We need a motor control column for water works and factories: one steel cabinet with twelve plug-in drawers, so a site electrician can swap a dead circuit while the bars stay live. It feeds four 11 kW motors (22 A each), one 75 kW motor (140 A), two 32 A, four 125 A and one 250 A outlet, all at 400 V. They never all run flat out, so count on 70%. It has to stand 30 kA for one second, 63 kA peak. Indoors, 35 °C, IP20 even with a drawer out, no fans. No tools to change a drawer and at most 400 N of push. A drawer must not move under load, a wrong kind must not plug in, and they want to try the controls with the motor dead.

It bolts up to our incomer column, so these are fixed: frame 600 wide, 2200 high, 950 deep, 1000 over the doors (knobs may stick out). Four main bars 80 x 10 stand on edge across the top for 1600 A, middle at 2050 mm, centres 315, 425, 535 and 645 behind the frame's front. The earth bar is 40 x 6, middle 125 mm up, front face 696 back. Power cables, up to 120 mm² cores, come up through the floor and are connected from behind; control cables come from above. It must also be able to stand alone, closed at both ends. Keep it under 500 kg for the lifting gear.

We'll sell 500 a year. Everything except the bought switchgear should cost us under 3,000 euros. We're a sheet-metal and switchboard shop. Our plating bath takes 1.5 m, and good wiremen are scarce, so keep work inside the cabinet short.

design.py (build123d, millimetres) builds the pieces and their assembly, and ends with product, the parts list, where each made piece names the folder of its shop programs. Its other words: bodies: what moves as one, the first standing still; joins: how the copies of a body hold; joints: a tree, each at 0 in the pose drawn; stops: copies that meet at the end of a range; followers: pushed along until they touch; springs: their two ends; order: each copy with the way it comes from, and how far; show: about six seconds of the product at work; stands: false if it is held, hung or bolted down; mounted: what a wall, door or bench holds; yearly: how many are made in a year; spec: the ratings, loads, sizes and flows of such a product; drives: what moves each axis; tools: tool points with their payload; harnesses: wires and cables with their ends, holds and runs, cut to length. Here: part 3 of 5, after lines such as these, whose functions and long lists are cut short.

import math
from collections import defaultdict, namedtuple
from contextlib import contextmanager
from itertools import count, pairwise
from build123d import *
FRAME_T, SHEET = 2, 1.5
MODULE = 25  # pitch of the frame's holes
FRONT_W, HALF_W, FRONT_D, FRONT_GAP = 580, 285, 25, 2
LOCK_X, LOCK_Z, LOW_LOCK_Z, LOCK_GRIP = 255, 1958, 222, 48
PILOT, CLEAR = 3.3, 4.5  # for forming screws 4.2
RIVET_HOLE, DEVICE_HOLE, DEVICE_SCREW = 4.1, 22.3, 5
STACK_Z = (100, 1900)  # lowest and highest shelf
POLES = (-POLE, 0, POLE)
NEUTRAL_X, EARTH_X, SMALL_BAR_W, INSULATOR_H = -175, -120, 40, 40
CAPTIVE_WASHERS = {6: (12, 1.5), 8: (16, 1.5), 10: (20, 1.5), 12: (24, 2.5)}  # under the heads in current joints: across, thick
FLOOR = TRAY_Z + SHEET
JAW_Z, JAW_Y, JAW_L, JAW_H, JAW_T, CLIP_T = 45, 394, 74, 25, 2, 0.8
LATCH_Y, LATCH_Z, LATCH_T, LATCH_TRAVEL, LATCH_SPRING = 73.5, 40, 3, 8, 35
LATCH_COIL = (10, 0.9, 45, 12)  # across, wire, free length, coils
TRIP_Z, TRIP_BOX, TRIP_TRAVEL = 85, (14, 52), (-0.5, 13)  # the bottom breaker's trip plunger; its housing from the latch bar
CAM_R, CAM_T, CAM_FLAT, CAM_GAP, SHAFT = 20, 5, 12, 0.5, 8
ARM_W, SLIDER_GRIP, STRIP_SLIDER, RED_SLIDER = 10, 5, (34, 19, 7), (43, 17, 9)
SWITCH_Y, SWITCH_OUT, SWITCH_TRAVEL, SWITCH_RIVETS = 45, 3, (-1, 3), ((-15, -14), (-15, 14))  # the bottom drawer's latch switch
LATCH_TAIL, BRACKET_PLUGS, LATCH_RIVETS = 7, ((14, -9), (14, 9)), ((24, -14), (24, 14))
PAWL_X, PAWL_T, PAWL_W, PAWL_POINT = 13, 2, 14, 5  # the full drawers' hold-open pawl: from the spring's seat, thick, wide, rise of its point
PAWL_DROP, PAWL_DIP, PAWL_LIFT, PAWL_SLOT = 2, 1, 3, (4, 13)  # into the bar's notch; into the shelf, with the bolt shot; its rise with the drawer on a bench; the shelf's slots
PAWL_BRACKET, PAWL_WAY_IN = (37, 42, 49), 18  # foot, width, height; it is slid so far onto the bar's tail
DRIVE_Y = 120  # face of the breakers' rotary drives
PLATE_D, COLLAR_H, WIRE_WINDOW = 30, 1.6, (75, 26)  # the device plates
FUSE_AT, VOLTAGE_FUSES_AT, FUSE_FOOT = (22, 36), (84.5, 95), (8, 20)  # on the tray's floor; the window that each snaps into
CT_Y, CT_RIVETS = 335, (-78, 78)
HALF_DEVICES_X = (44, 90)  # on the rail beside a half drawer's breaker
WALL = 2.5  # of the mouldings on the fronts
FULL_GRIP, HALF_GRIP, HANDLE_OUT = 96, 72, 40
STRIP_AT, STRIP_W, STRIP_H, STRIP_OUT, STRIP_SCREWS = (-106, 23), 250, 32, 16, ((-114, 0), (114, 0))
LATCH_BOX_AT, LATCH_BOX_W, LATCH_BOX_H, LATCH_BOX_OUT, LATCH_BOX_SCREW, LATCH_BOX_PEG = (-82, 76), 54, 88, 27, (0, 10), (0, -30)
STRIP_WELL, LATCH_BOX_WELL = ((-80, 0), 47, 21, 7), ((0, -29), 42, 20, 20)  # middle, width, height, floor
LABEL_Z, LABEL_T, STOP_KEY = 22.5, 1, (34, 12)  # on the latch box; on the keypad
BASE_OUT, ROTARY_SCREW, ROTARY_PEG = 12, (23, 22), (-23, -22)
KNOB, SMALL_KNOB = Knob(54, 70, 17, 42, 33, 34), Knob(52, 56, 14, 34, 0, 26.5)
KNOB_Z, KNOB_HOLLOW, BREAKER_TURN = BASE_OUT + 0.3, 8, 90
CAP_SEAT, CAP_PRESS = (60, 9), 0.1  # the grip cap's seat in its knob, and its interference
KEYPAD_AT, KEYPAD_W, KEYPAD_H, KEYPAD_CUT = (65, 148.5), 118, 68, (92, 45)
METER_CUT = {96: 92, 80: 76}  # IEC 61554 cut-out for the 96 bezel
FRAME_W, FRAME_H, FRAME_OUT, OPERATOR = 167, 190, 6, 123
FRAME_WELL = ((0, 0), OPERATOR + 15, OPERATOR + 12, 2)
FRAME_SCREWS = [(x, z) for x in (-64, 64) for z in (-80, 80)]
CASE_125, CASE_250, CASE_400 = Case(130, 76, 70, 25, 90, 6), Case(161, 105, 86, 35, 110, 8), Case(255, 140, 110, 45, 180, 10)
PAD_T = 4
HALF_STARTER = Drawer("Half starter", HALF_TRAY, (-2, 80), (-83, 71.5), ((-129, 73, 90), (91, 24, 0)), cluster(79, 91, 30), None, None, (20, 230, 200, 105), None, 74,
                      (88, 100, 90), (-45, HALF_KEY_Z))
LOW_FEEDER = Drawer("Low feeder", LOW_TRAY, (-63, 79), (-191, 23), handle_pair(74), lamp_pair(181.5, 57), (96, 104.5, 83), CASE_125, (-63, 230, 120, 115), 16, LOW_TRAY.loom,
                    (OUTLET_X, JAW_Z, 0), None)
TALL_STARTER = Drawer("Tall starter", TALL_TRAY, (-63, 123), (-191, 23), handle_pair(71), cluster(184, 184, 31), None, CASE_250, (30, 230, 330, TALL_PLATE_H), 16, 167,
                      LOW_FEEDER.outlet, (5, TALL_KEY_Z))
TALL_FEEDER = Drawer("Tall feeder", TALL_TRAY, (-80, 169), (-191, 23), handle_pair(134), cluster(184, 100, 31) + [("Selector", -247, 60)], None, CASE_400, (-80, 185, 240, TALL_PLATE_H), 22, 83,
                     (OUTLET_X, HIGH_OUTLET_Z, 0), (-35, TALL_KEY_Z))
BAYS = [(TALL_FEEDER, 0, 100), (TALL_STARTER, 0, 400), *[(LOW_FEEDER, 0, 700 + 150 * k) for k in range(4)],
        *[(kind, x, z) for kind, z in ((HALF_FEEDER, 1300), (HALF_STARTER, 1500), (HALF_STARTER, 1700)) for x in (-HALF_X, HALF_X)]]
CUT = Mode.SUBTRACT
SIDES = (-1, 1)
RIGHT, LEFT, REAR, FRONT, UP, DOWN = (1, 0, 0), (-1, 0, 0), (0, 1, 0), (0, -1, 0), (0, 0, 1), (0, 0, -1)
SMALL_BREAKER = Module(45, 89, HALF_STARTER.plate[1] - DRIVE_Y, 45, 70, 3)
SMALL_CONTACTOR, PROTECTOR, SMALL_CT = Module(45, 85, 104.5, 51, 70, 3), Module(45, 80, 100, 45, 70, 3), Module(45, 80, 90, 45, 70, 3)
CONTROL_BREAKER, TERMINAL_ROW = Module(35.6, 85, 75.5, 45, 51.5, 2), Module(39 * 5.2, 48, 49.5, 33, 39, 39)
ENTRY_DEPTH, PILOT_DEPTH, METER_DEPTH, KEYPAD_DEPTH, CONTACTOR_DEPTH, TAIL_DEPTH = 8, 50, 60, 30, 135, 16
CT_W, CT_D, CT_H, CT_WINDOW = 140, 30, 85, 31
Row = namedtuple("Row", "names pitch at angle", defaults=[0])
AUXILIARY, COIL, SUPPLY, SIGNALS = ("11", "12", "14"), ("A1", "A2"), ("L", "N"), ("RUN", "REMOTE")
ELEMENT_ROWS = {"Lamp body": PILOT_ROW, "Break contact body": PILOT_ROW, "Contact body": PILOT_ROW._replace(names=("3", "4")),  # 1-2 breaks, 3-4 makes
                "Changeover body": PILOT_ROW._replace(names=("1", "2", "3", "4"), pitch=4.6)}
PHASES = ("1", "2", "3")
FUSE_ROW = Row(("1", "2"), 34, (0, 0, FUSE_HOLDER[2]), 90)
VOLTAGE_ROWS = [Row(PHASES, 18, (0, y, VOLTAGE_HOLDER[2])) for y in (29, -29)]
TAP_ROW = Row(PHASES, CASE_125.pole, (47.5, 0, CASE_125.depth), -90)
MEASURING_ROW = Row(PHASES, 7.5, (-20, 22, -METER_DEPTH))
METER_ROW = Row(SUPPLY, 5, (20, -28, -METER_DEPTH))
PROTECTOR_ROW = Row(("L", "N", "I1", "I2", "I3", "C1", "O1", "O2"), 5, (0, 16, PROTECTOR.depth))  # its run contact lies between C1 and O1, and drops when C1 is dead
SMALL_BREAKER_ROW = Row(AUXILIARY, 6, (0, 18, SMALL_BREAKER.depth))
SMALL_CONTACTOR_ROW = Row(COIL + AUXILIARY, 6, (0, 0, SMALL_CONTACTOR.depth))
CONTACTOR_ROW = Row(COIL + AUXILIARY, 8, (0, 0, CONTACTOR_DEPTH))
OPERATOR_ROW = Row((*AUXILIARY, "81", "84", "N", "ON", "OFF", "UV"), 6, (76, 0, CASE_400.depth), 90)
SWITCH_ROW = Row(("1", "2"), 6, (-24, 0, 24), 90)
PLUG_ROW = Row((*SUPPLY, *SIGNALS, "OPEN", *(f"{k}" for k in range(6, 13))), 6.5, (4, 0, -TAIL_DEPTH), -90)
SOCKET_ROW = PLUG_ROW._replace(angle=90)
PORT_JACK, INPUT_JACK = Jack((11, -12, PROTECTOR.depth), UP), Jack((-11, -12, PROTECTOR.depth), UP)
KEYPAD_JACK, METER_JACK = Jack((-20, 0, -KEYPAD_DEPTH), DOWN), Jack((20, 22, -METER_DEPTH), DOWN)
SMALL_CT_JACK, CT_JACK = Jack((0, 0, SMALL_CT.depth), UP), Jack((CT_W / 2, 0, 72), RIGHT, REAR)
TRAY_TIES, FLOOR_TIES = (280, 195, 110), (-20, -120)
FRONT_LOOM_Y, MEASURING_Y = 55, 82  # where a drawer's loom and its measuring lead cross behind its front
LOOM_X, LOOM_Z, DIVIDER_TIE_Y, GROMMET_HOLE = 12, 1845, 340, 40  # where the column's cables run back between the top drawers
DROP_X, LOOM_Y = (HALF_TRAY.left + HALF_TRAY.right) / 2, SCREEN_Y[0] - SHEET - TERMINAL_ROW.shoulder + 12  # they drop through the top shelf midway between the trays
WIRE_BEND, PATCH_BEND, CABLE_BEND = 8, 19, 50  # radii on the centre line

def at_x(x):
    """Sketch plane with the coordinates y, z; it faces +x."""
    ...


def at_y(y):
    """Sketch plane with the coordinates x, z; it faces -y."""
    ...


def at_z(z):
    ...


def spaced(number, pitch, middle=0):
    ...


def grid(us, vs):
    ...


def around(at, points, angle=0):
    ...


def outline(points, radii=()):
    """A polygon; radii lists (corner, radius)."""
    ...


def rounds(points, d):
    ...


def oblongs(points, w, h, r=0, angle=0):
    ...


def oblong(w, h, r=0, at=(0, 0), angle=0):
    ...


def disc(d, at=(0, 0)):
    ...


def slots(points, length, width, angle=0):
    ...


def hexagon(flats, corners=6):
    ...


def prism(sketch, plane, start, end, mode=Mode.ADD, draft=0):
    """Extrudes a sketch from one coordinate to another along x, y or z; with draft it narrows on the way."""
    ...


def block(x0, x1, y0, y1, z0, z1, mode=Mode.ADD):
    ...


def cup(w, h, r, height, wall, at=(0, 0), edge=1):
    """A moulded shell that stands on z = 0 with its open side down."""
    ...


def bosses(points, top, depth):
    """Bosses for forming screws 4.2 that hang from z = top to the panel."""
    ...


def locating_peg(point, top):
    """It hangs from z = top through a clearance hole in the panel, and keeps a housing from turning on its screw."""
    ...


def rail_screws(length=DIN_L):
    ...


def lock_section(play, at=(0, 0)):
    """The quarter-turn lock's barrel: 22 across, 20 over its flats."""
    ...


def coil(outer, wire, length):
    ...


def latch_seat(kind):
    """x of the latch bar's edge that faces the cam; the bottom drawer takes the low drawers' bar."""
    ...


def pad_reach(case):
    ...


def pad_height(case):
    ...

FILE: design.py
def make_latch_pawl():
    """It hangs on the latch bar's tail. When the bolt is drawn it falls into the notch and holds the bar, so that both hands are free for the handles.
    As the drawer moves, its point climbs out of the shelf's slot and lets the bar go: the bolt rides on the guide to the next window."""
    half, tip, top, room = PAWL_W / 2, SHEET - PAWL_DIP, FLOOR + PAWL_BRACKET[2] + PAWL_DROP + 2, PAWL_LIFT + 1
    corners = [(-0.5, tip), (0.5, tip), (half, tip + PAWL_POINT), (half, top), (-half, top), (-half, tip + PAWL_POINT)]
    with BuildPart() as pawl:
        prism(outline(corners, [(p, 2) for p in corners[3:5]]), at_x, -PAWL_T / 2, PAWL_T / 2)
        prism(oblong(LATCH_T + 1, LATCH_TAIL + room, at=(0, LATCH_Z - room / 2)), at_x, -PAWL_T / 2, PAWL_T / 2, CUT)
    return pawl.part


def make_latch_spring():
    return coil(*LATCH_COIL[:2], LATCH_SPRING)


def make_breaker_shaft():
    """z = 0 is the drawer's face."""
    with BuildPart() as shaft:
        prism(oblong(SHAFT, SHAFT), at_z, 10, -FRONT_D - DRIVE_Y - 10)
    return shaft.part


def make_interlock_cam():
    """Its flat faces the latch bar only while the breaker is off."""
    with BuildPart() as cam:
        prism(disc(2 * CAM_R), at_z, -CAM_T / 2, CAM_T / 2)
        block(-CAM_R, -CAM_FLAT, -CAM_R, CAM_R, -CAM_T / 2, CAM_T / 2, CUT)
        prism(oblong(SHAFT + 0.2, SHAFT + 0.2), at_z, -CAM_T / 2, CAM_T / 2, CUT)
    return cam.part


def handle_base(w, h, rise, size):
    """The shaft's axis is z; the plate's middle lies rise above it. The grip points at a tick for off, tripped and on."""
    with BuildPart() as base:
        add(cup(w, h, 4, BASE_OUT, WALL, (0, rise), 1.5))
        bosses([ROTARY_SCREW], BASE_OUT - WALL, 9.5)
        locating_peg(ROTARY_PEG, BASE_OUT - WALL)
        prism(disc(21), at_z, BASE_OUT - WALL, 0, draft=1)
        prism(disc(16.6), at_z, BASE_OUT, 0, CUT, 0.5)
        for angle in spaced(3, BREAKER_TURN / 2, size.angle + 180 - BREAKER_TURN / 2):
            prism(oblongs(around((0, 0), [(size.ticks, 0)], angle), 5, 1.2, angle=angle), at_z, BASE_OUT, BASE_OUT - 0.4, CUT)
    return base.part


def make_rotary_base():
    return handle_base(76, 76, 5, KNOB)


def make_small_rotary_base():
    return handle_base(64, 62, 0, SMALL_KNOB)


def knob_pockets(size):
    """The steel that cores the grip from behind."""
    with BuildPart() as steel:
        if size is KNOB:
            prism(oblong(size.length - 6, size.width - 6, 1.5, angle=size.angle), at_z, KNOB_Z, KNOB_Z + KNOB_HOLLOW, draft=1.5)
        else:
            prism(oblongs(grid((-16, 16), [0]), 15, 8.5, 1.5), at_z, KNOB_Z, size.top - 3, draft=1)
            prism(oblong(SHAFT - 0.5, SHAFT - 0.5), at_z, 10, size.top - 3, draft=0.5)
    return steel.part


def knob(size):
    """A hollow disc with a bar grip; its spigot passes the base and the front and takes the square shaft."""
    roof = KNOB_Z + KNOB_HOLLOW
    with BuildPart() as body:
        prism(disc(size.across), at_z, KNOB_Z, roof + 3, draft=1)
        fillet(body.edges().group_by(Axis.Z)[-1], 3)
        prism(oblong(size.length, size.width, 4, angle=size.angle), at_z, KNOB_Z, size.top, draft=1.5)
        fillet(body.edges().group_by(Axis.Z)[-1], 1)
        prism(disc(size.across - 6), at_z, KNOB_Z, roof, CUT, 1)
        add(knob_pockets(size), mode=CUT)
        prism(disc(16.4), at_z, roof, -6, draft=0.5)
        prism(oblong(SHAFT + 0.5, SHAFT + 0.5), at_z, -6, 10.3, CUT, 0.5)
        prism(oblong(SHAFT - 0.5, SHAFT - 0.5), at_z, 10, roof, CUT, 0.5)
    return body.part


def make_rotary_knob():
    with BuildPart() as handle:
        add(knob(KNOB))
        prism(oblong(*CAP_SEAT, 1.5, angle=KNOB.angle), at_z, KNOB.top, 23.5, CUT, 0.5)  # cored from the front
    return handle.part


def make_grip_cap():
    """Shuts the cored grip."""
    with BuildPart() as cap:
        prism(oblong(66, 12, 3), at_z, 0, 3, draft=1)
        fillet(cap.edges().group_by(Axis.Z)[-1], 1)
        prism(oblong(*(size + CAP_PRESS for size in CAP_SEAT), 1.5), at_z, 0, -6, draft=0.5)
        prism(oblong(56, 5, 1), at_z, -6, 0, CUT, 1)
    return cap.part


def make_small_rotary_knob():
    return knob(SMALL_KNOB)


def handle_arch(pitch):
    inner, under = pitch / 2 - 5, HANDLE_OUT - 13
    corners = [(-inner, 0), (inner, 0), (inner - 0.5, under), (0.5 - inner, under)]
    return outline(corners, [(p, 5) for p in corners[2:]])


def make_pull_handle(pitch):
    with BuildPart() as handle:
        prism(oblong(pitch + 13, 14, 6.5), at_z, 0, HANDLE_OUT, draft=0.5)
        fillet(handle.edges().group_by(Axis.Z)[-1], 5.5)
        prism(handle_arch(pitch), at_y, -10, 10, CUT)
        prism(oblong(pitch - 7.5, 8, 1), at_z, 0, HANDLE_OUT - 4, CUT, 0.7)  # cored from behind
        prism(rounds(grid(spaced(2, pitch), [0]), PILOT + 0.1), at_z, 0, HANDLE_OUT - 5, CUT, 0.5)
    return handle.part


def arm_slot(at):
    """The latch arm meets its right end after the bolt's travel."""
    return oblong(ARM_W + 0.5 + LATCH_TRAVEL, LATCH_T + 0.6, at=(at[0] + (LATCH_TRAVEL - 0.5) / 2, at[1]))


def make_mechanism_strip():
    well, w, h, floor = STRIP_WELL
    with BuildPart() as housing:
        add(cup(STRIP_W, STRIP_H, 7, STRIP_OUT, WALL, edge=2))
        prism(oblong(w + 2 * WALL, STRIP_H - 4, 1, well), at_z, STRIP_OUT - WALL, floor - WALL, draft=1)
        prism(oblong(w, h, 1.5, well), at_z, STRIP_OUT, floor, CUT, 1)  # the slider's well
        prism(arm_slot((LOW_FEEDER.slider[0] - STRIP_AT[0], 0)), at_z, floor - WALL, floor, CUT)
        prism(oblong(134, 25, 1, (12, 0)), at_z, STRIP_OUT, STRIP_OUT - 0.5, CUT)  # label field
        prism(oblong(16, 8, 1, (91, 7)), at_z, STRIP_OUT, STRIP_OUT - 1, CUT)  # position field
        bosses(STRIP_SCREWS, STRIP_OUT - WALL, 13)
    return housing.part


def slider(w, h, top):
    """A cored button that is pressed onto the latch arm."""
    with BuildPart() as button:
        prism(oblong(w, h, 2), at_z, 0, top, draft=1)
        fillet(button.edges().group_by(Axis.Z)[-1], 1)
        prism(oblong(ARM_W - 0.1, LATCH_T - 0.1), at_z, 0, SLIDER_GRIP, CUT)
        prism(oblong(ARM_W + 0.4, LATCH_T + 0.4), at_z, 0, 2.1, CUT, 6)  # lead-in
        prism(oblongs(grid(spaced(2, w / 2 + 5), [0]), w / 2 - 10, h - 5, 1), at_z, 0, top - WALL, CUT, 1)
        prism(oblongs(grid([0], spaced(2, h / 2 + 1)), ARM_W, h / 2 - 6, 0.5), at_z, 0, top - WALL, CUT, 1)
    return button.part


def make_strip_slider():
    with BuildPart() as button:
        add(slider(*STRIP_SLIDER))
        prism(oblongs(grid(spaced(3, 5, 7), [0]), 2, 14, 0.5), at_z, STRIP_SLIDER[2], STRIP_SLIDER[2] + 1.2, draft=5)  # thumb ribs
    return button.part


def make_latch_box():
    slot = (HALF_STARTER.slider[0] - LATCH_BOX_AT[0], HALF_STARTER.slider[1] - LATCH_BOX_AT[1])
    (well, w, h, floor), top = LATCH_BOX_WELL, LATCH_BOX_OUT
    with BuildPart() as housing:
        add(cup(LATCH_BOX_W, LATCH_BOX_H, 3, top, WALL))
        prism(oblong(w + 3, h + 2 * WALL, 1, (0, well[1] - 0.5)), at_z, top - WALL, floor - WALL, draft=1)
        prism(oblong(w, h, 1.5, well), at_z, top, floor, CUT, 1)
        prism(outline(around(well, [(-13, -8), (13, -8), (0, 8)])), at_z, floor, floor + 1.5, draft=3)  # pointer
        prism(oblong(38.4, 31.4, 1, (0, LABEL_Z)), at_z, top, top - LABEL_T, CUT)  # seat of the label plate
        prism(arm_slot(slot), at_z, top - WALL, top, CUT)
        locating_peg(LATCH_BOX_PEG, floor - WALL)
        bosses([LATCH_BOX_SCREW], top - WALL, 20)
    return housing.part


def make_label_plate():
    with BuildPart() as plate:
        prism(oblong(38, 31, 1), at_z, 0, LABEL_T)
    return plate.part


def make_red_slider():
    return slider(*RED_SLIDER)


def make_breaker_frame():
    _, w, h, floor = FRAME_WELL
    with BuildPart() as frame:
        add(cup(FRAME_W, FRAME_H, 2, FRAME_OUT, WALL))
        prism(oblong(w + 2 * WALL, h + 2 * WALL, 2), at_z, FRAME_OUT - WALL, 0, draft=1)
        prism(oblong(w, h, 1), at_z, FRAME_OUT, floor, CUT, 3)
        prism(oblong(OPERATOR + 2, OPERATOR + 2, 1), at_z, 0, floor, CUT)
        prism(rounds(FRAME_SCREWS, 13), at_z, FRAME_OUT - WALL, 0, draft=1)
        prism(rounds(FRAME_SCREWS, 8.8), at_z, FRAME_OUT, floor, CUT, 1)
        prism(rounds(FRAME_SCREWS, CLEAR), at_z, 0, floor, CUT)
    return frame.part


# ---- Bought units. Those on a panel have its face at z = 0.

def make_tapping_screw(d, length):
    head, high = 1.9 * d, 0.82 * d
    with BuildPart() as screw:
        with BuildSketch(Plane.XZ):
            Polygon((0, -length), (0.1 * d, -length), (d / 2, 0.8 * d - length), (d / 2, 0), (head / 2, 0), (head / 2, 0.48 * d), (0.33 * head, high), (0, high), align=None)
        revolve(axis=Axis.Z)
        for angle in (0, 90):
            prism(oblong(d, 0.2 * d, angle=angle), at_z, high, high / 2, CUT)
    return screw.part


def make_cap_screw(d, length):
    head, key = {5: (8.5, 4), 6: (10, 5), 8: (13, 6), 10: (16, 8)}[d]
    with BuildPart() as screw:
        prism(disc(d), at_z, -length, 0)
        prism(disc(head), at_z, 0, d)
        prism(hexagon(key), at_z, d, d / 2, CUT)
    return screw.part


def make_bolt(d, length):
    flats, high = {8: (13, 5.3), 12: (18, 7.5)}[d]
    with BuildPart() as bolt:
        prism(disc(d), at_z, -length, 0)
        prism(hexagon(flats), at_z, 0, high)
    return bolt.part


def make_nut(d, flats, high):
    with BuildPart() as nut:
        prism(hexagon(flats), at_z, 0, high)
        prism(disc(d), at_z, 0, high, CUT)
    return nut.part


def make_washer(bore, outer, t):
    with BuildPart() as washer:
        prism(disc(outer), at_z, 0, t)
        prism(disc(bore), at_z, 0, t, CUT)
    return washer.part


def with_washer(fastener, d, across, t):
    """A screw or nut with a captive washer, whose underside lies on z = 0."""
    with BuildPart() as unit:
        add(make_washer(d, across, t))
        with Locations((0, 0, t)):
            add(fastener)
    return unit.part


def make_terminal_screw(d, length):
    return with_washer(make_cap_screw(d, length), d, *CAPTIVE_WASHERS[d])


def make_joint_bolt(d, length):
    return with_washer(make_bolt(d, length), d, *CAPTIVE_WASHERS[d])


def make_earthing_screw():
    """The teeth of its washer cut through the paint."""
    with BuildPart() as screw:
        add(with_washer(make_tapping_screw(4.2, 9.5), 4.2, 8.6, 0.5))
        for angle in range(0, 360, 45):
            prism(oblongs(around((0, 0), [(4.1, 0)], angle), 1.6, 1, angle=angle), at_z, 0, 0.5, CUT)
    return screw.part


def make_rivet(grip):
    with BuildPart() as rivet:
        with BuildSketch(Plane.XZ):
            Polygon((0, -grip - 4), (2.2, -grip - 4), (2.9, -grip - 1.5), (2.9, -grip), (2, -grip), (2, 0), (4, 0), (4, 0.5), (1.5, 1.3), (0, 1.3), align=None)
        revolve(axis=Axis.Z)
    return rivet.part


def make_hinge_pin(length):
    with BuildPart() as pin:
        prism(disc(5), at_z, 0, length)
        chamfer(pin.edges().filter_by(GeomType.CIRCLE), 0.5)
        prism(disc(3), at_z, 0, length, CUT)
        block(0, 3, -0.25, 0.25, 0, length, CUT)
    return pin.part


def make_earth_stud():
    with BuildPart() as stud:
        prism(disc(7.5), at_z, 0, 1)
        prism(disc(6), at_z, 0, 12)
    return stud.part


def make_grommet():
    """Its groove takes a sheet that lies on z = 0."""
    with BuildPart() as grommet:
        prism(disc(GROMMET_HOLE + 4), at_z, -3, SHEET + 3)
        prism(disc(GROMMET_HOLE - 8), at_z, -3, SHEET + 3, CUT)
        fillet(grommet.edges().filter_by(GeomType.CIRCLE), 2)
        add(make_washer(GROMMET_HOLE, GROMMET_HOLE + 8, SHEET), mode=CUT)
    return grommet.part


def terminals(row):
    return around(row.at, grid(spaced(len(row.names), row.pitch), [0]), row.angle)


def entries(row):
    """The mouths of a row of control terminals."""
    face = row.at[2]
    prism(oblongs(terminals(row), 4, 4), at_z, face, face - math.copysign(4, face), CUT)


def jack(socket):
    """An RJ45 socket, IEC 60603-7."""
    with Locations(Plane(socket.at, socket.row, socket.out)):
        Box(11.9, 6.9, 14, align=(Align.CENTER, Align.CENTER, Align.MAX), mode=CUT)


def make_lock_body():
    with BuildPart() as body:
        prism(disc(28), at_z, 0, 5)
        chamfer(body.edges().group_by(Axis.Z)[-1], 2)
        prism(lock_section(0), at_z, 0, -30)
        prism(disc(14.2), at_z, 5, -30, CUT)
        prism(disc(18), at_z, 5, 0, CUT)
        prism(outline([(-2, -2), (9, -2), (9, 4), (4, 9), (-2, 9)]), at_z, -30, -26, CUT)  # quarter-turn stop
    return body.part


def make_lock_cam():
    """The insert with its double bit, its spindle and its cam."""
    with BuildPart() as cam:
        prism(disc(14), at_z, 0, -LOCK_GRIP)
        prism(disc(6), at_z, 0, 4.5)
        prism(oblong(3, 12), at_z, 0, 4.5)
        block(0, 8.5, -2, 2, -30, -26.2)
        prism(oblong(40, 16, 4, (12, 0)), at_z, -LOCK_GRIP, -LOCK_GRIP - 2.5)
    return cam.part


def make_insulator():
    with BuildPart() as post:
        prism(disc(32), at_z, 0, INSULATOR_H)
        prism(hexagon(37, 8), at_z, 12, INSULATOR_H - 12)
        prism(disc(8), at_z, 0, 14, CUT)
        prism(disc(8), at_z, INSULATOR_H, INSULATOR_H - 14, CUT)
    return post.part


def make_lamp():
    with BuildPart() as lamp:
        prism(disc(28), at_z, 0, 12)
        fillet(lamp.edges().group_by(Axis.Z)[-1], 3.5)
        prism(disc(22), at_z, 0, -16)
    return lamp.part


def make_button():
    with BuildPart() as button:
        prism(disc(28.5), at_z, 0, 11)
        chamfer(button.edges().group_by(Axis.Z)[-1], 1.5)
        prism(disc(23.5), at_z, 11, 9, CUT)
        prism(disc(22), at_z, -16, 12.5)
    return button.part


def make_selector():
    with BuildPart() as selector:
        prism(disc(29), at_z, 0, 10)
        chamfer(selector.edges().group_by(Axis.Z)[-1], 1.5)
        prism(disc(22), at_z, -16, 13)
        prism(oblong(8, 26, 3, angle=35), at_z, 10, 27, draft=3)
    return selector.part


def make_pilot_body(row):
    """The collar that screws onto a 22 mm head, with its lamp or contact elements and their screw terminals."""
    with BuildPart() as body:
        prism(disc(27), at_z, -SHEET, -18)
        prism(oblong(20, 18, 2), at_z, -18, -PILOT_DEPTH)
        prism(disc(22), at_z, -SHEET, -17, CUT)
        entries(row)
    return body.part


def meter_glass(size):
    return [oblong(0.62 * size, 0.55 * size, at=(0, 0.05 * size)), oblongs(grid(spaced(4, 0.15 * size), [-0.32 * size]), 0.08 * size, 0.06 * size, 1)]


def make_meter(size):
    case = METER_CUT[size] - 0.6
    with BuildPart() as meter:
        prism(oblong(size, size, 3), at_z, 0, 8)
        chamfer(meter.edges().group_by(Axis.Z)[-1], 1)
        prism(oblong(0.82 * size, 0.82 * size, 2), at_z, 8, 7, CUT)
        for sketch in meter_glass(size):
            prism(sketch, at_z, 7, 6, CUT)
        prism(oblong(case, case), at_z, 0, -METER_DEPTH)
        entries(METER_ROW)
        entries(MEASURING_ROW)
        jack(METER_JACK)
    return meter.part


def make_meter_display(size):
    """The screen and four keys."""
    with BuildPart() as display:
        for sketch, top in zip(meter_glass(size), (7.2, 8.2)):
            prism(sketch, at_z, 6, top)
    return display.part


def make_panel_clamp(w, h):
    """A ratchet frame that is pushed along an instrument's case against the panel."""
    with BuildPart() as clamp:
        prism(oblong(w + 5, h + 5, 1), at_z, -SHEET, -SHEET - 10)
        prism(oblong(w - 0.6, h - 0.6), at_z, -SHEET, -SHEET - 10, CUT)
    return clamp.part


def keypad_glass():
    return [oblong(52, 34, 1, (-20, 7)), rounds(grid(spaced(3, 24.5, -20), [-21]), 8), rounds(grid(spaced(2, 24.5, -20), [-21]), 3.5), rounds(around(STOP_KEY, grid(spaced(2, 21), spaced(2, 22))), 7)]


def make_keypad():
    with BuildPart() as keypad:
        prism(oblong(KEYPAD_W, KEYPAD_H, 4), at_z, 0, 18)
        fillet(keypad.edges().group_by(Axis.Z)[-1], 2)
        for sketch in (*keypad_glass(), disc(14, STOP_KEY), oblong(34, 19, 2, (37, -19)), oblong(56, 4, 1, (-20, 28.5))):
            prism(sketch, at_z, 18, 17, CUT)
        prism(oblong(KEYPAD_CUT[0] - 0.6, KEYPAD_CUT[1] - 0.6), at_z, 0, -KEYPAD_DEPTH)
        jack(KEYPAD_JACK)
    return keypad.part


def make_keypad_display():
    """The screen and the small keys."""
    with BuildPart() as display:
        for sketch, top in zip(keypad_glass(), (17.8, 19, 18.5, 19)):
            prism(sketch, at_z, 17, top)
    return display.part


def make_round_key(d, high):
    with BuildPart() as key:
        prism(disc(d), at_z, 0, high)
        chamfer(key.edges().group_by(Axis.Z)[-1], 1)
    return key.part


def make_din_rail(length):
    """IEC 60715 hat rail 35 x 7.5; its back lies on z = 0."""
    half = [(13.5, 0), (13.5, 6.5), (17.5, 6.5), (17.5, 7.5), (12.5, 7.5), (12.5, 1)]
    with BuildPart() as rail:
        prism(outline(half + [(-y, z) for y, z in half[::-1]]), at_x, -length / 2, length / 2)
        prism(slots(grid(spaced(length // MODULE - 1, MODULE), [0]), 15, 5.3), at_z, 0, 1, CUT)
        prism(rounds(grid(rail_screws(length), [0]), CLEAR), at_z, 0, 1, CUT)
    return rail.part


def shoulder_ways(module):
    """x, z of the wire entries in each shoulder."""
    return grid(spaced(module.ways, module.w / module.ways), [module.shoulder - 12])


def rail_device(module, *rows):
    """A device with an IEC 60715 foot, in the rail's coordinates, with wire entries above and below, and control terminals in its nose."""
    w, h, depth, nose, shoulder, ways = module
    with BuildPart() as device:
        block(-w / 2, w / 2, -h / 2, h / 2, 2, shoulder)
        block(-w / 2, w / 2, -nose / 2, nose / 2, shoulder, depth)
        block(-w, w, -16, 16, 2, 7.5, CUT)
        block(-w, w, -17.6, 17.6, 6.3, 7.5, CUT)
        for side in SIDES:
            prism(oblongs(shoulder_ways(module), min(w / ways - 1.2, 9), 9), at_y, side * h / 2, side * (h / 2 - ENTRY_DEPTH), CUT)
        screws, head = grid(spaced(ways, w / ways), spaced(2, (h + nose) / 2)), min(w / ways - 1.6, 8)  # the terminals' sunk screws
        prism(rounds(screws, head), at_z, shoulder, shoulder - 3, CUT)
        prism(oblongs(screws, 0.8, head - 1), at_z, shoulder - 3, shoulder - 4, CUT)
        for row in rows:
            entries(row)
    return device.part

def drive_pocket(face):
    """The hub's seat in a rotary drive; its lug has a quarter turn of room."""
    prism(disc(24.4), at_z, face, face - 15, CUT)
    prism(outline([(-2, 2), (-2, -18), (18, -18), (18, 2)]), at_z, face, face - 4, CUT)


def make_drive_hub():
    """z = 0 is the drive's face."""
    with BuildPart() as hub:
        prism(disc(24), at_z, -15, 5)
        block(0, 16, -2, 2, -3.8, 0)
        prism(oblong(SHAFT + 0.2, SHAFT + 0.2), at_z, 5, -10, CUT)
    return hub.part


def dials(points, face):
    """Sunk dials that set a breaker's trip currents."""
    prism(rounds(points, 8), at_z, face, face - 1, CUT)
    prism(oblongs(points, 6, 1, angle=45), at_z, face - 1, face - 2, CUT)


def carrier_window(at, face):
    """The end of a contactor's moving carrier, which shows whether it has pulled in."""
    prism(oblong(20, 9, at=at), at_z, face, face - 4, CUT)
    prism(oblong(17, 6, at=at), at_z, face - 4, face - 0.5)


def make_small_breaker():
    with BuildPart() as breaker:
        add(rail_device(SMALL_BREAKER, SMALL_BREAKER_ROW))
        drive_pocket(SMALL_BREAKER.depth)
        dials([(-15, -15)], SMALL_BREAKER.depth)
    return breaker.part


def make_small_contactor():
    with BuildPart() as contactor:
        add(rail_device(SMALL_CONTACTOR, SMALL_CONTACTOR_ROW))
        carrier_window((0, 15), SMALL_CONTACTOR.depth)
    return contactor.part


def make_protector():
    """Up to 25 A pass through it; a larger motor's transformer is plugged in beside the keypad's port."""
    with BuildPart() as protector:
        add(rail_device(PROTECTOR, PROTECTOR_ROW))
        jack(PORT_JACK)
        jack(INPUT_JACK)
    return protector.part


def make_small_transformer():
    with BuildPart() as unit:
        add(rail_device(SMALL_CT))
        jack(SMALL_CT_JACK)
    return unit.part


def make_control_breaker():
    with BuildPart() as breaker:
        add(rail_device(CONTROL_BREAKER))
        block(-15, 15, 2, 9, CONTROL_BREAKER.depth, CONTROL_BREAKER.depth + 7.5)
    return breaker.part


def make_terminal_row():
    return rail_device(TERMINAL_ROW)


def pads(case):
    return grid(spaced(2, 2 * pad_reach(case)), spaced(3, case.pole))


def moulded_case(case):
    """Its back lies on z = 0, the line side at -x."""
    floor = pad_height(case) - PAD_T
    with BuildPart() as body:
        prism(oblong(case.length, case.width), at_z, 0, case.depth)
        prism(oblongs(grid(spaced(2, case.length), spaced(3, case.pole)), 0.22 * case.length, 0.7 * case.pole), at_z, floor, case.depth, CUT)
        prism(rounds(pads(case), case.screw + 1), at_z, floor, floor - 14, CUT)
        prism(rounds(grid(spaced(2, case.holes), spaced(2, case.pole)), 5.4), at_z, 0, case.depth, CUT)
    return body.part


def breaker_case(case):
    """The arc chutes vent over the line terminals; the cover's seam runs along both sides."""
    wall = -0.39 * case.length
    with BuildPart() as body:
        add(moulded_case(case))
        prism(oblongs(grid(spaced(3, case.pole), spaced(4, 5, case.depth - 14)), 0.5 * case.pole, 2), at_x, wall - 1, wall + 2, CUT)
        prism(oblongs(grid(spaced(2, case.width), [0.6 * case.depth]), 1.6, 1), at_x, -case.length / 2, case.length / 2, CUT)
    return body.part


def make_pads(case):
    with BuildPart() as metal:
        prism(oblongs(pads(case), 0.11 * case.length, 0.66 * case.pole), at_z, pad_height(case) - PAD_T, pad_height(case))
        prism(rounds(pads(case), case.screw), at_z, 0, case.depth, CUT)
    return metal.part


def breaker_row(kind):
    return Row(AUXILIARY, 6, (18, 26, kind.plate[1] - DRIVE_Y))


def make_breaker(kind):
    face = kind.plate[1] - DRIVE_Y
    with BuildPart() as breaker:
        add(breaker_case(kind.case))
        dials(grid([0.31 * kind.case.length], spaced(2, 2 * kind.case.pole)), kind.case.depth)
        prism(oblong(64, kind.case.width - 6, 4), at_z, kind.case.depth, face)
        drive_pocket(face)
        entries(breaker_row(kind))
        if kind.meter:
            entries(TAP_ROW)
    return breaker.part


def make_large_contactor():
    with BuildPart() as contactor:
        add(moulded_case(CASE_250))
        prism(oblong(90, 120, 3), at_z, 20, CONTACTOR_DEPTH)
        prism(oblongs(grid(spaced(9, 8), spaced(2, 88)), 3, 18), at_z, CONTACTOR_DEPTH, CONTACTOR_DEPTH - 3, CUT)  # vents
        carrier_window((0, 20), CONTACTOR_DEPTH)
        entries(CONTACTOR_ROW)
    return contactor.part


def operator_face():
    return TALL_FEEDER.plate[1] + FRONT_D + 12


def operator_flags():
    return [oblongs([(18, 33), (22, 12)], 15, 6), oblongs(grid([-45], spaced(5, 11, 11)), 14, 3)]


def trip_axis():
    """Where the latch bar meets the trip plunger, in the breaker's coordinates: x, and y, z."""
    return latch_seat(TALL_FEEDER) - TALL_FEEDER.axis[0], (TRIP_Z - TALL_FEEDER.axis[1], TALL_FEEDER.plate[1] - LATCH_Y)


def make_trip_plunger():
    """Pushed in 2 mm, it trips the breaker's mechanism and keeps it from closing."""
    tip, axis = trip_axis()
    collar = tip + TRIP_BOX[0] + 12
    with BuildPart() as plunger:
        prism(disc(6, axis), at_x, tip, collar)
        chamfer(plunger.edges().group_by(Axis.X)[0], 0.5)
        prism(disc(9, axis), at_x, collar, collar + 3)
    return plunger.part


def make_motor_breaker():
    face, (tip, axis) = operator_face(), trip_axis()
    collar = tip + TRIP_BOX[0] + 12
    with BuildPart() as breaker:
        add(breaker_case(CASE_400))
        entries(OPERATOR_ROW)
        prism(oblong(OPERATOR, OPERATOR, 2), at_z, CASE_400.depth, face - 2)
        block(tip + TRIP_BOX[0], tip + TRIP_BOX[1], axis[0] - 9, -OPERATOR / 2, axis[1] - 9, axis[1] + 9)  # the trip interlock
        prism(disc(6.1, axis), at_x, tip, collar, CUT)
        prism(disc(9.2, axis), at_x, collar + TRIP_TRAVEL[0], collar + 3 + TRIP_TRAVEL[1], CUT)
        prism(oblong(OPERATOR, 90), at_z, face - 2, face)
        prism(oblong(22, 80, 2, (48, -3)), at_z, face, face - 8, CUT)  # well of the charging lever
        prism(oblong(14, 72, 2, (48, -3)), at_z, face - 8, face - 1)
        prism(disc(20, (18, -30)), at_z, face, face + 3)  # closing button
        prism(oblong(1.5, 90, at=(-23, 0)), at_z, face, face - 1, CUT)
        for sketch in operator_flags():
            prism(sketch, at_z, face, face - 1, CUT)
    return breaker.part


def make_operator_flags():
    with BuildPart() as flags:
        for sketch in operator_flags():
            prism(sketch, at_z, operator_face() - 1, operator_face())
    return flags.part


def make_current_transformer():
    """Three cores in one block; it stands on z = 0."""
    window = JAW_Z - FLOOR
    with BuildPart() as unit:
        prism(oblong(CT_W, CT_D), at_z, 0, CT_H)
        block(CT_RIVETS[0] - 8, CT_RIVETS[1] + 8, -10, 10, 0, 2)
        prism(oblongs(grid(POLES, [window]), CT_WINDOW, CT_WINDOW, 2), at_y, -CT_D / 2, CT_D / 2, CUT)
        prism(rounds(grid(CT_RIVETS, [0]), RIVET_HOLE), at_z, 0, 2, CUT)
        jack(CT_JACK)
    return unit.part


def make_fuse_holder(size, rows, poles):
    """It stands on z = 0, with a barbed foot in the tray's floor; each fuse lifts out in its carrier."""
    (w, length, h), half = size, FUSE_FOOT[0] / 2
    with BuildPart() as holder:
        prism(oblong(w, length, 1), at_z, 0, h)
        prism(oblongs(grid(spaced(poles, w / poles), [0]), w / poles - 5, length - 20, 1), at_z, h, h + 3)
        prism(oblong(*(v - 0.3 for v in FUSE_FOOT)), at_z, 0, -SHEET - 1.2)
        for side in SIDES:
            prism(outline([(side * (half - 0.2), -SHEET - 0.1), (side * (half + 0.5), -SHEET - 0.1), (side * (half - 0.2), -SHEET - 1.2)]), at_y, -6, 6)
        for row in rows:
            entries(row)
    return holder.part


def plunger_axis():
    return (0, TALL_FEEDER.slider[1] - FLOOR)


def make_latch_switch():
    """It stands on z = 0, and its plunger leaves it at x = 0."""
    with BuildPart() as switch:
        block(-30, 0, -8, 8, 0, SWITCH_ROW.at[2])
        prism(oblong(14, 40, 3, (SWITCH_RIVETS[0][0], 0)), at_z, 0, 2)
        prism(rounds(SWITCH_RIVETS, RIVET_HOLE), at_z, 0, 2, CUT)
        prism(disc(5.1, plunger_axis()), at_x, 0, -8, CUT)
        prism(disc(8.2, plunger_axis()), at_x, SWITCH_TRAVEL[0] - 10, SWITCH_TRAVEL[1] - 8, CUT)
        entries(SWITCH_ROW)
    return switch.part


def make_switch_plunger():
    with BuildPart() as plunger:
        prism(disc(5, plunger_axis()), at_x, -8, SWITCH_OUT)
        chamfer(plunger.edges().group_by(Axis.X)[-1], 0.5)
        prism(disc(8, plunger_axis()), at_x, -10, -8)
    return plunger.part


def connector_tail():
    """Flange, and the barbed tail that snaps into a window 18.4 x 84.4."""
    with BuildPart() as tail:
        prism(oblong(26, 96, 2), at_z, 0, 3)
        prism(oblong(18, 84), at_z, 0, -TAIL_DEPTH)
        for side in SIDES:
            prism(outline([(side * 9, -SHEET - 0.1), (side * 9.8, -SHEET - 0.1), (side * 9, -8)]), at_y, -15, 15)
            entries(PLUG_ROW._replace(at=(side * PLUG_ROW.at[0], 0, -TAIL_DEPTH)))
    return tail.part


def make_control_plug():
    with BuildPart() as plug:
        add(connector_tail())
        prism(oblong(10, 76), at_z, 3, 54)
        chamfer(plug.edges().group_by(Axis.Z)[-1], 2)
        prism(oblongs(grid(spaced(2, 10), spaced(len(PLUG_ROW.names), 6)), 3, 3.5), at_z, 8, 54, CUT)  # a groove for each wiping contact
    return plug.part


def make_control_socket():
    with BuildPart() as socket:
        add(connector_tail())
        prism(oblong(21, 84, 2), at_z, 3, 50)
        prism(oblong(10.6, 76.6), at_z, 4, 50, CUT)  # too narrow for a finger
    return socket.part


# ---- Layout: where each copy stands, what it moves with, and the step at which it goes in

places, bodies = defaultdict(list), defaultdict(list, frame=[])
joins, joints, stops, followers, springs, order, harnesses = [], [], [], [], [], [], []
benches = [order]


def facing(x, y, z, angle=0):
    """A place whose +z looks to the front and whose +y looks up."""
    return Pos(x, y, z) * Rot(90, 0, 0) * Rot(0, 0, angle)


def spot(place, x=0, y=0, z=0):
    return tuple((place * Pos(x, y, z)).position)


def copy_of(piece, place, body="frame"):
    places[piece].append(place)
    bodies[body].append(latest(piece))
    return bodies[body][-1]


def latest(piece):
    return f"{piece}-{len(places[piece])}"


def place_of(copy):
    piece, _, number = copy.rpartition("-")
    return places[piece][int(number) - 1]


def heading(place, way):
    """A way in a piece's coordinates, in the product's."""
    return tuple(round(v) for v in Vector(spot(place, *way)) - place.position)


def step(names, way=None, travel=40):
    """way: where the copies come from, or a list of straight moves outward."""
    move = {} if way is None else {"path": way} if isinstance(way, list) else {"from": way, "travel": travel}
    benches[-1].append({"put": names, **move})
    return names


def fit(piece, place, way=None, travel=40, body="frame"):
    return step([copy_of(piece, place, body)], way, travel)[0]


def fit_all(piece, where, way, travel=40, body="frame"):
    return step([copy_of(piece, place, body) for place in where], way, travel)


def fasten(piece, points, way, body="frame", travel=25, then=()):
    """Screws, rivets, nuts or washers that bear at the points, with their heads toward way; then: further moves outward."""
    path = [tuple(v * travel for v in way), *then] if then else way
    return fit_all(piece, [Location(Plane(p, z_dir=way)) for p in points], path, travel, body)


def rivet(piece, points, way, body, *stack):
    """Blind rivets, each upset behind the stack of copies that it holds together."""
    joins.extend([copy, held, "stake"] for copy in fasten(piece, points, way, body) for held in stack)


@contextmanager
def group(name):
    benches.append([])
    yield
    steps = benches.pop()
    benches[-1].append({"group": name, "steps": steps})


@contextmanager
def bench(name, way=None, travel=40):
    """What is fitted inside is built aside, and then goes in as one."""
    with group(name):
        yield
    step(["@" + name], way, travel)


def bar_joint(size, points, way, grip, travel=40, then=()):
    """Bolts from way and nuts behind, each on its captive washer."""
    back = tuple(-v for v in way)
    fasten(f"Joint bolt {size}", points, way, travel=travel, then=then)
    fasten(f"Joint nut {size.partition('x')[0]}", [Vector(p) + Vector(back) * grip for p in points], back, travel=18)


# ---- Wiring

CONTROL_WIRE, PHASE_COLOURS = "1 mm2", ("brown", "black", "grey")
BAY_CABLE, PATCH_CABLE = 6.4, 3.8  # over the sheath
LEAD_OUT, BREAKOUT = 25, 15  # straight wire before a control terminal; a branch leaves the loom so far before its device
END_LENGTH = {"ferrule": 5, "weld": 1, "RJ45": 22}  # from the terminal to the free wire

# Each net lists its terminals in the order in which they are chained; none takes more than a twin ferrule.
STARTER_NETS = {
    "L": "plug.L fuse.1", "FUSED": "fuse.2 stop.1 start.3 selector.3 contactor.11 protector.L", "N": "plug.N red.2 green.2 amber.2 contactor.A2 protector.N",
    "START": "start.4 protector.I1", "LOCAL": "selector.4 protector.I2", "REMOTE": "plug.REMOTE protector.I3",
    "STOP": "stop.2 protector.C1", "CALL": "protector.O1 breaker.11", "COIL": "breaker.14 contactor.A1", "TRIPPED": "protector.O2 amber.1",
    "RUN": "plug.RUN red.1 contactor.14", "STOPPED": "contactor.12 green.1"}
FEEDER_NETS = {"L": "plug.L fuse.1", "FUSED": "fuse.2 meter.L breaker.11", "N": "plug.N red.2 green.2 meter.N", "RUN": "plug.RUN red.1 breaker.14", "STOPPED": "breaker.12 green.1"}
OPERATOR_NETS = {
    "L": "plug.L fuse.1", "FUSED": "breaker.81 fuse.2 stop.3 selector.3 breaker.11 isolator.3", "N": "plug.N red.2 green.2 amber.2 breaker.N",
    "LOCAL": "selector.4 start.3", "REMOTE": "plug.REMOTE selector.1", "CLOSE": "selector.2 start.4 breaker.ON",
    "OPEN": "plug.OPEN stop.1", "STOP": "stop.2 breaker.OFF stop.4",
    "READY": "isolator.4 switch.1", "LATCHED": "switch.2 breaker.UV", "TRIPPED": "breaker.84 amber.1",
    "RUN": "plug.RUN red.1 breaker.14", "STOPPED": "breaker.12 green.1"}


def harness(name, after):
    harnesses.append({"name": name, "after": after, "ends": {}, "holds": {}, "runs": [], "wires": [], "cables": []})
    return harnesses[-1]


def wire_end(copy, by, at, out, **more):
    """at and out are in the coordinates of the copy's piece."""
    return {"on": copy, "by": by, "at": spot(place_of(copy), *at), "out": heading(place_of(copy), out), **more}


def ferrules(copy, pins, out):
    middle = sum(map(Vector, pins.values()), Vector()) / len(pins)
    return wire_end(copy, "ferrule", middle, out, pins={name: spot(place_of(copy), *at) for name, at in pins.items()})


def row_end(copy, row, used):
    return ferrules(copy, {name: (*at, row.at[2]) for name, at in zip(row.names, terminals(row)) if name in used}, UP if row.at[2] > 0 else DOWN)


def shoulder_end(copy, module, side, ways):
    """Ways, counted from 1 at the left, in the upper (1) or lower (-1) shoulder of a device on a rail."""
    return ferrules(copy, {f"{k}": (x, side * (module.h / 2 - ENTRY_DEPTH + 2), z) for k, (x, z) in enumerate(shoulder_ways(module), 1) if k in ways}, (0, side, 0))


def where(loom, node):
    return Vector({**loom["ends"], **loom["holds"]}[node]["at"])


def before(loom, end, distance=LEAD_OUT):
    return where(loom, end) + Vector(loom["ends"][end]["out"]) * distance


def tie(loom, copy, at, along):
    name = f"tie {len(loom['holds']) + 1}"
    loom["holds"][name] = {"tie": copy, "at": tuple(at), "along": along}
    return name


def fork(loom, at, along):
    name = f"fork {len(loom['holds']) + 1}"
    loom["holds"][name] = {"at": tuple(at), "along": along}
    return name


def cut_length(line, radius):
    """Along a line whose corners are bent to the radius, in whole millimetres."""
    legs = [b - a for a, b in pairwise(line)]
    angles = [math.radians(a.get_angle(b)) for a, b in pairwise(legs)]
    return math.ceil(round(sum(leg.length for leg in legs) - sum(radius * (2 * math.tan(a / 2) - a) for a in angles), 1))


def dress(loom, start, points, end, radius=WIRE_BEND, **more):
    """A run that the fitter bends along the points."""
    a, b = (before(loom, node, END_LENGTH[loom["ends"][node]["by"]]) if node in loom["ends"] else where(loom, node) for node in (start, end))
    loom["runs"].append({"via": [start, cut_length([a, *map(Vector, points), b], radius), *map(tuple, points), end], "dressed": True, **more})
    return end


def sleeve(loom, start, end):
    """A straight run along the steelwork, in braid against chafing."""
    return dress(loom, start, [], end, cover="grey braid")


def colour(net):
    return "blue" if net == "N" else "red"


def current(net):
    return 1 if net in (*SUPPLY, "FUSED") else 0.2


def power_wires(n, kind, at, jaws, devices):
    """Each phase runs from its line jaw over the plate into the breaker, loops on from device to device, and ends on its load jaw. The jaws come with their wires welded on."""
    size, amps, radius = ("6 mm2", 22, 13) if kind is HALF_STARTER else ("10 mm2", 32, 16)
    loom = harness(f"Drawer {n} power", devices[-1][0])
    behind = kind.plate[1] + PLATE_D + 15
    for phase, shade in enumerate(PHASE_COLOURS, 1):
        stations = [wire_end(jaws[phase - 1], "weld", (0, 0, 0), DOWN)]
        for k, device in enumerate(devices):
            stations += [shoulder_end(*device, side * (-1) ** k, [phase]) for side in (1, -1)]
        stations.append(wire_end(jaws[phase + 2], "weld", (0, 0, 0), DOWN))
        for k in range(len(devices) + 1):
            net = f"L{phase}{'ABCD'[k]}"
            a, b = f"{net} in", f"{net} out"
            loom["ends"].update({a: stations[2 * k], b: stations[2 * k + 1]})
            loom["wires"].append([net, *(f"{end}.{phase if 'pins' in loom['ends'][end] else 1}" for end in (a, b)), f"{size} {shade}", amps])
            if 0 < k < len(devices):  # the outer loops lean apart
                near = before(loom, a, 24)
                far = Vector(where(loom, b).X, near.Y, near.Z)
                dress(loom, a, [near, *[(near + far) / 2 + Vector(0, 14 * (phase - 2), 0)] * (phase != 2), far], b, radius)
                continue
            device, jaw = (a, b) if k else (b, a)
            if loom["ends"][device]["out"] == UP:
                near = before(loom, device, 40)
                points = [near, (near.X, behind, near.Z)]
            else:  # through the plate's window
                x, y, _ = where(loom, device)
                z, shift = at.position.Z + WIRE_WINDOW[1], WIRE_WINDOW[0] - HALF_DEVICES_X[1]
                points = [(x, y, z - 4), (x + shift, kind.plate[1] - 15, z), (x + shift, behind, z)]
            dress(loom, device, [*points, before(loom, jaw, 60)], jaw, radius)


def control_devices(kind, elements):
    """The drawer's nets, and the copy and the row of terminals behind each name in them."""
    roles = ("green", "red") if kind.meter else ("amber", "green", "red", "selector", "start", "stop", "isolator")
    rows, nets = {"plug": ("Control plug", PLUG_ROW), "fuse": ("Control fuse", FUSE_ROW)}, FEEDER_NETS if kind.meter else OPERATOR_NETS if kind is TALL_FEEDER else STARTER_NETS
    rows["breaker"] = (f"{kind.name} breaker", OPERATOR_ROW if kind is TALL_FEEDER else breaker_row(kind)) if kind.case else ("Small breaker", SMALL_BREAKER_ROW)
    if kind.meter:
        rows["meter"] = (f"Meter {kind.meter[0]} case", METER_ROW)
    elif kind is TALL_FEEDER:
        rows["switch"] = ("Latch switch", SWITCH_ROW)
    else:
        rows["protector"] = ("Motor protector", PROTECTOR_ROW)
        rows["contactor"] = ("Large contactor", CONTACTOR_ROW) if kind.case else ("Small contactor", SMALL_CONTACTOR_ROW)
    return nets, {**{name: (latest(piece), row) for name, (piece, row) in rows.items()}, **{role: (element, ELEMENT_ROWS[element.rpartition("-")[0]]) for role, element in zip(roles, elements)}}


def floor_run(loom, shell, hold, low):
    """Down to the bottom drawer's floor and along it, under the operator, to the latch switch and the isolating selector."""
    turns, last, high = [(where(loom, hold).X - BREAKOUT, SWITCH_Y, z) for z in (where(loom, hold).Z, low)], FLOOR_TIES[-1], low + 50
    for x in FLOOR_TIES:
        hold, turns = dress(loom, hold, turns, tie(loom, shell, (x, SWITCH_Y, low), LEFT), cover="grey braid"), []
    hold = dress(loom, hold, [(last - 20, SWITCH_Y, low), (last - 40, SWITCH_Y, high)], fork(loom, (TALL_FEEDER.slider[0], SWITCH_Y, high), LEFT))
    for name in ("switch", "isolator"):
        dress(loom, hold, [before(loom, name)], name)


def front_loom(loom, hold, z, names):
    """From the tray's foremost tie across behind the front, laced with ties; it forks before each column of devices. Gives the last fork."""
    side, _, level = where(loom, hold)
    columns, x = defaultdict(list), math.inf
    for edge, name in sorted(((max(at[0] for at in loom["ends"][name]["pins"].values()), name) for name in names), reverse=True):
        x = x if x - edge < 2 * BREAKOUT else edge + BREAKOUT
        columns[x].append(name)
    corner = Vector(side, FRONT_LOOM_Y, z)
    turns = [(side, FRONT_LOOM_Y, level)] * (abs(level - z) > 2 * BREAKOUT) + [corner]
    for x, column in columns.items():
        if x > side - BREAKOUT:  # too near the side: it forks before the corner
            way = DOWN if level > z else FRONT
            hold, turns = dress(loom, hold, turns[:-1], fork(loom, corner - Vector(way) * 2 * BREAKOUT, way)), [corner]
        elif column != ["breaker"] or "switch" in loom["ends"]:
            hold, turns = dress(loom, hold, turns, fork(loom, (x, FRONT_LOOM_Y, z), LEFT), cover="ties"), []
        for name in column:
            turn = before(loom, name)
            if where(loom, hold).X - turn.X > 8 * BREAKOUT:
                dress(loom, hold, [(turn.X + 4 * BREAKOUT, FRONT_LOOM_Y, z), turn], name, cover="ties")
            elif name == "breaker" and 2 * BREAKOUT < where(loom, hold).X - turn.X < 3 * BREAKOUT:  # round the back of the interlock cam
                dress(loom, hold, [turn + Vector(2 * BREAKOUT, 0, 0), turn], name)
            else:
                dress(loom, hold, [turn], name)
    return hold


def patch_cable(loom, kind, ties):
    """The screened lead from the transformer to the meter or the protector, or from the protector to its keypad. In a full drawer it comes forward in the loom's braid."""
    if kind is HALF_STARTER:
        sockets = {"source": ("Motor protector", PORT_JACK), "reader": ("Keypad", KEYPAD_JACK)}
    else:
        sockets = {"source": ("Current transformer", CT_JACK) if kind.case else ("Small transformer", SMALL_CT_JACK),
                   "reader": (f"Meter {kind.meter[0]} case", METER_JACK) if kind.meter else ("Motor protector", INPUT_JACK)}
    for name, (piece, socket) in sockets.items():
        loom["ends"][name] = wire_end(latest(piece), "RJ45", socket.at, socket.out, row=heading(places[piece][-1], socket.row))
    loom["cables"].append({"kind": "Cat6 slim screened patch cable, 300 V", "d": PATCH_CABLE, "from": "source", "to": "reader", "amps": 0.1})
    turn, (x, _, z) = before(loom, "source", 2 * LEAD_OUT), where(loom, "reader")
    if kind.case:
        side, _, level = where(loom, ties[0])
        dress(loom, "source", [(side, turn.Y, turn.Z)], ties[0], PATCH_BEND)
        dress(loom, ties[-1], [(side, MEASURING_Y, level), *[(side, MEASURING_Y, z)] * (kind is TALL_STARTER), (x, MEASURING_Y, z)], "reader", PATCH_BEND)
    else:
        dress(loom, "source", [turn, (x, turn.Y, z)], "reader", PATCH_BEND)


def drawer_loom(n, kind, at, shell, elements, after):
    """The loom runs from the plug along the tray's right side, and then across between the front and the switchgear."""
    loom, tray = harness(f"Drawer {n} control", after), kind.tray
    nets, devices = control_devices(kind, elements)
    pins = " ".join(nets.values()).split()
    for name, (copy, row) in devices.items():
        loom["ends"][name] = row_end(copy, row, [pin for pin in row.names if f"{name}.{pin}" in pins])
    loom["wires"] += [[net, a, b, f"{CONTROL_WIRE} {colour(net)}", current(net)] for net, chained in nets.items() for a, b in pairwise(chained.split())]
    x, _, z = spot(at, tray.right - SHEET - 6, 0, tray.loom)
    ties = [tie(loom, shell, (x, y, z), FRONT) for y in TRAY_TIES]
    dress(loom, ties[0], [(x, TRAY_TIES[0] + BREAKOUT, z), before(loom, "plug")], "plug")
    for a, b in pairwise(ties):
        sleeve(loom, a, b)
    last = front_loom(loom, ties[-1], spot(at, z=kind.loom)[2], [name for name in devices if name not in ("plug", "switch", "isolator")])
    if kind is TALL_FEEDER:
        floor_run(loom, shell, last, spot(at, z=FLOOR + 4)[2])
    else:
        patch_cable(loom, kind, ties)


def voltage_leads(n, after):
    """A low feeder's meter takes the three voltages from taps on the breaker's load side, through fuses."""
    loom, fuses = harness(f"Drawer {n} voltage", after), latest("Voltage fuses")
    stations = {"taps": (latest("Low feeder breaker"), TAP_ROW), "fuses in": (fuses, VOLTAGE_ROWS[0]), "fuses out": (fuses, VOLTAGE_ROWS[1]), "meter": (latest("Meter 96 case"), MEASURING_ROW)}
    loom["ends"].update({name: row_end(*station, PHASES) for name, station in stations.items()})
    for net, device, holder in (("T", "taps", "fuses in"), ("V", "meter", "fuses out")):
        loom["wires"] += [[net + pin, f"{device}.{pin}", f"{holder}.{pin}", f"1.5 mm2 {shade} 600 V", 0.1] for pin, shade in zip(PHASES, PHASE_COLOURS)]
        (x, y, _), start = where(loom, holder), where(loom, device)
        dress(loom, device, [(start.X, y, start.Z)] * (device == "taps") + [(x, y, start.Z)], holder)


def bay_signals(n):
    """The motor-operated breaker is also opened from afar."""
    return SIGNALS + ("OPEN",) * (BAYS[n - 1][0] is TALL_FEEDER)


def bay_cables(loom):
    """A sheathed cable for each bay, as they share the rear compartment with the power cables; they gather in the top shelf's grommet.
    Two bays share six ways of the terminal row, the first two seven: N and L, bridged from group to group and taking twin ferrules, and the signals of each."""
    number = count(3)
    for first in range(1, len(BAYS), 2):
        pair, end = (first, first + 1), f"ways of bays {first} and {first + 1}"
        ways = [(pin, next(number), pin, pair) for pin in SUPPLY[::-1]] + [(f"{pin}{n}", next(number), pin, [n]) for n in pair for pin in bay_signals(n)]
        loom["ends"][end] = shoulder_end("Terminal row-1", TERMINAL_ROW, -1, [way for _, way, _, _ in ways])
        middle = (where(loom, end).Z + STACK_Z[1]) / 2
        dress(loom, end, [(where(loom, end).X, LOOM_Y, middle + 15), (DROP_X, LOOM_Y, middle - 15)], "shelf", CABLE_BEND, dressed=False)
        for n in pair:
            cores = [[net, f"{way}", pin, colour(net), current(net)] for net, way, pin, bays in ways if n in bays]
            loom["ends"][f"bay {n}"] = row_end(f"Control socket-{n}", SOCKET_ROW, SUPPLY + bay_signals(n))
            loom["cables"].append({"kind": f"{len(cores)}x0.75 grey control cable, 500 V", "d": BAY_CABLE, "from": end, "to": f"bay {n}", "cores": cores})
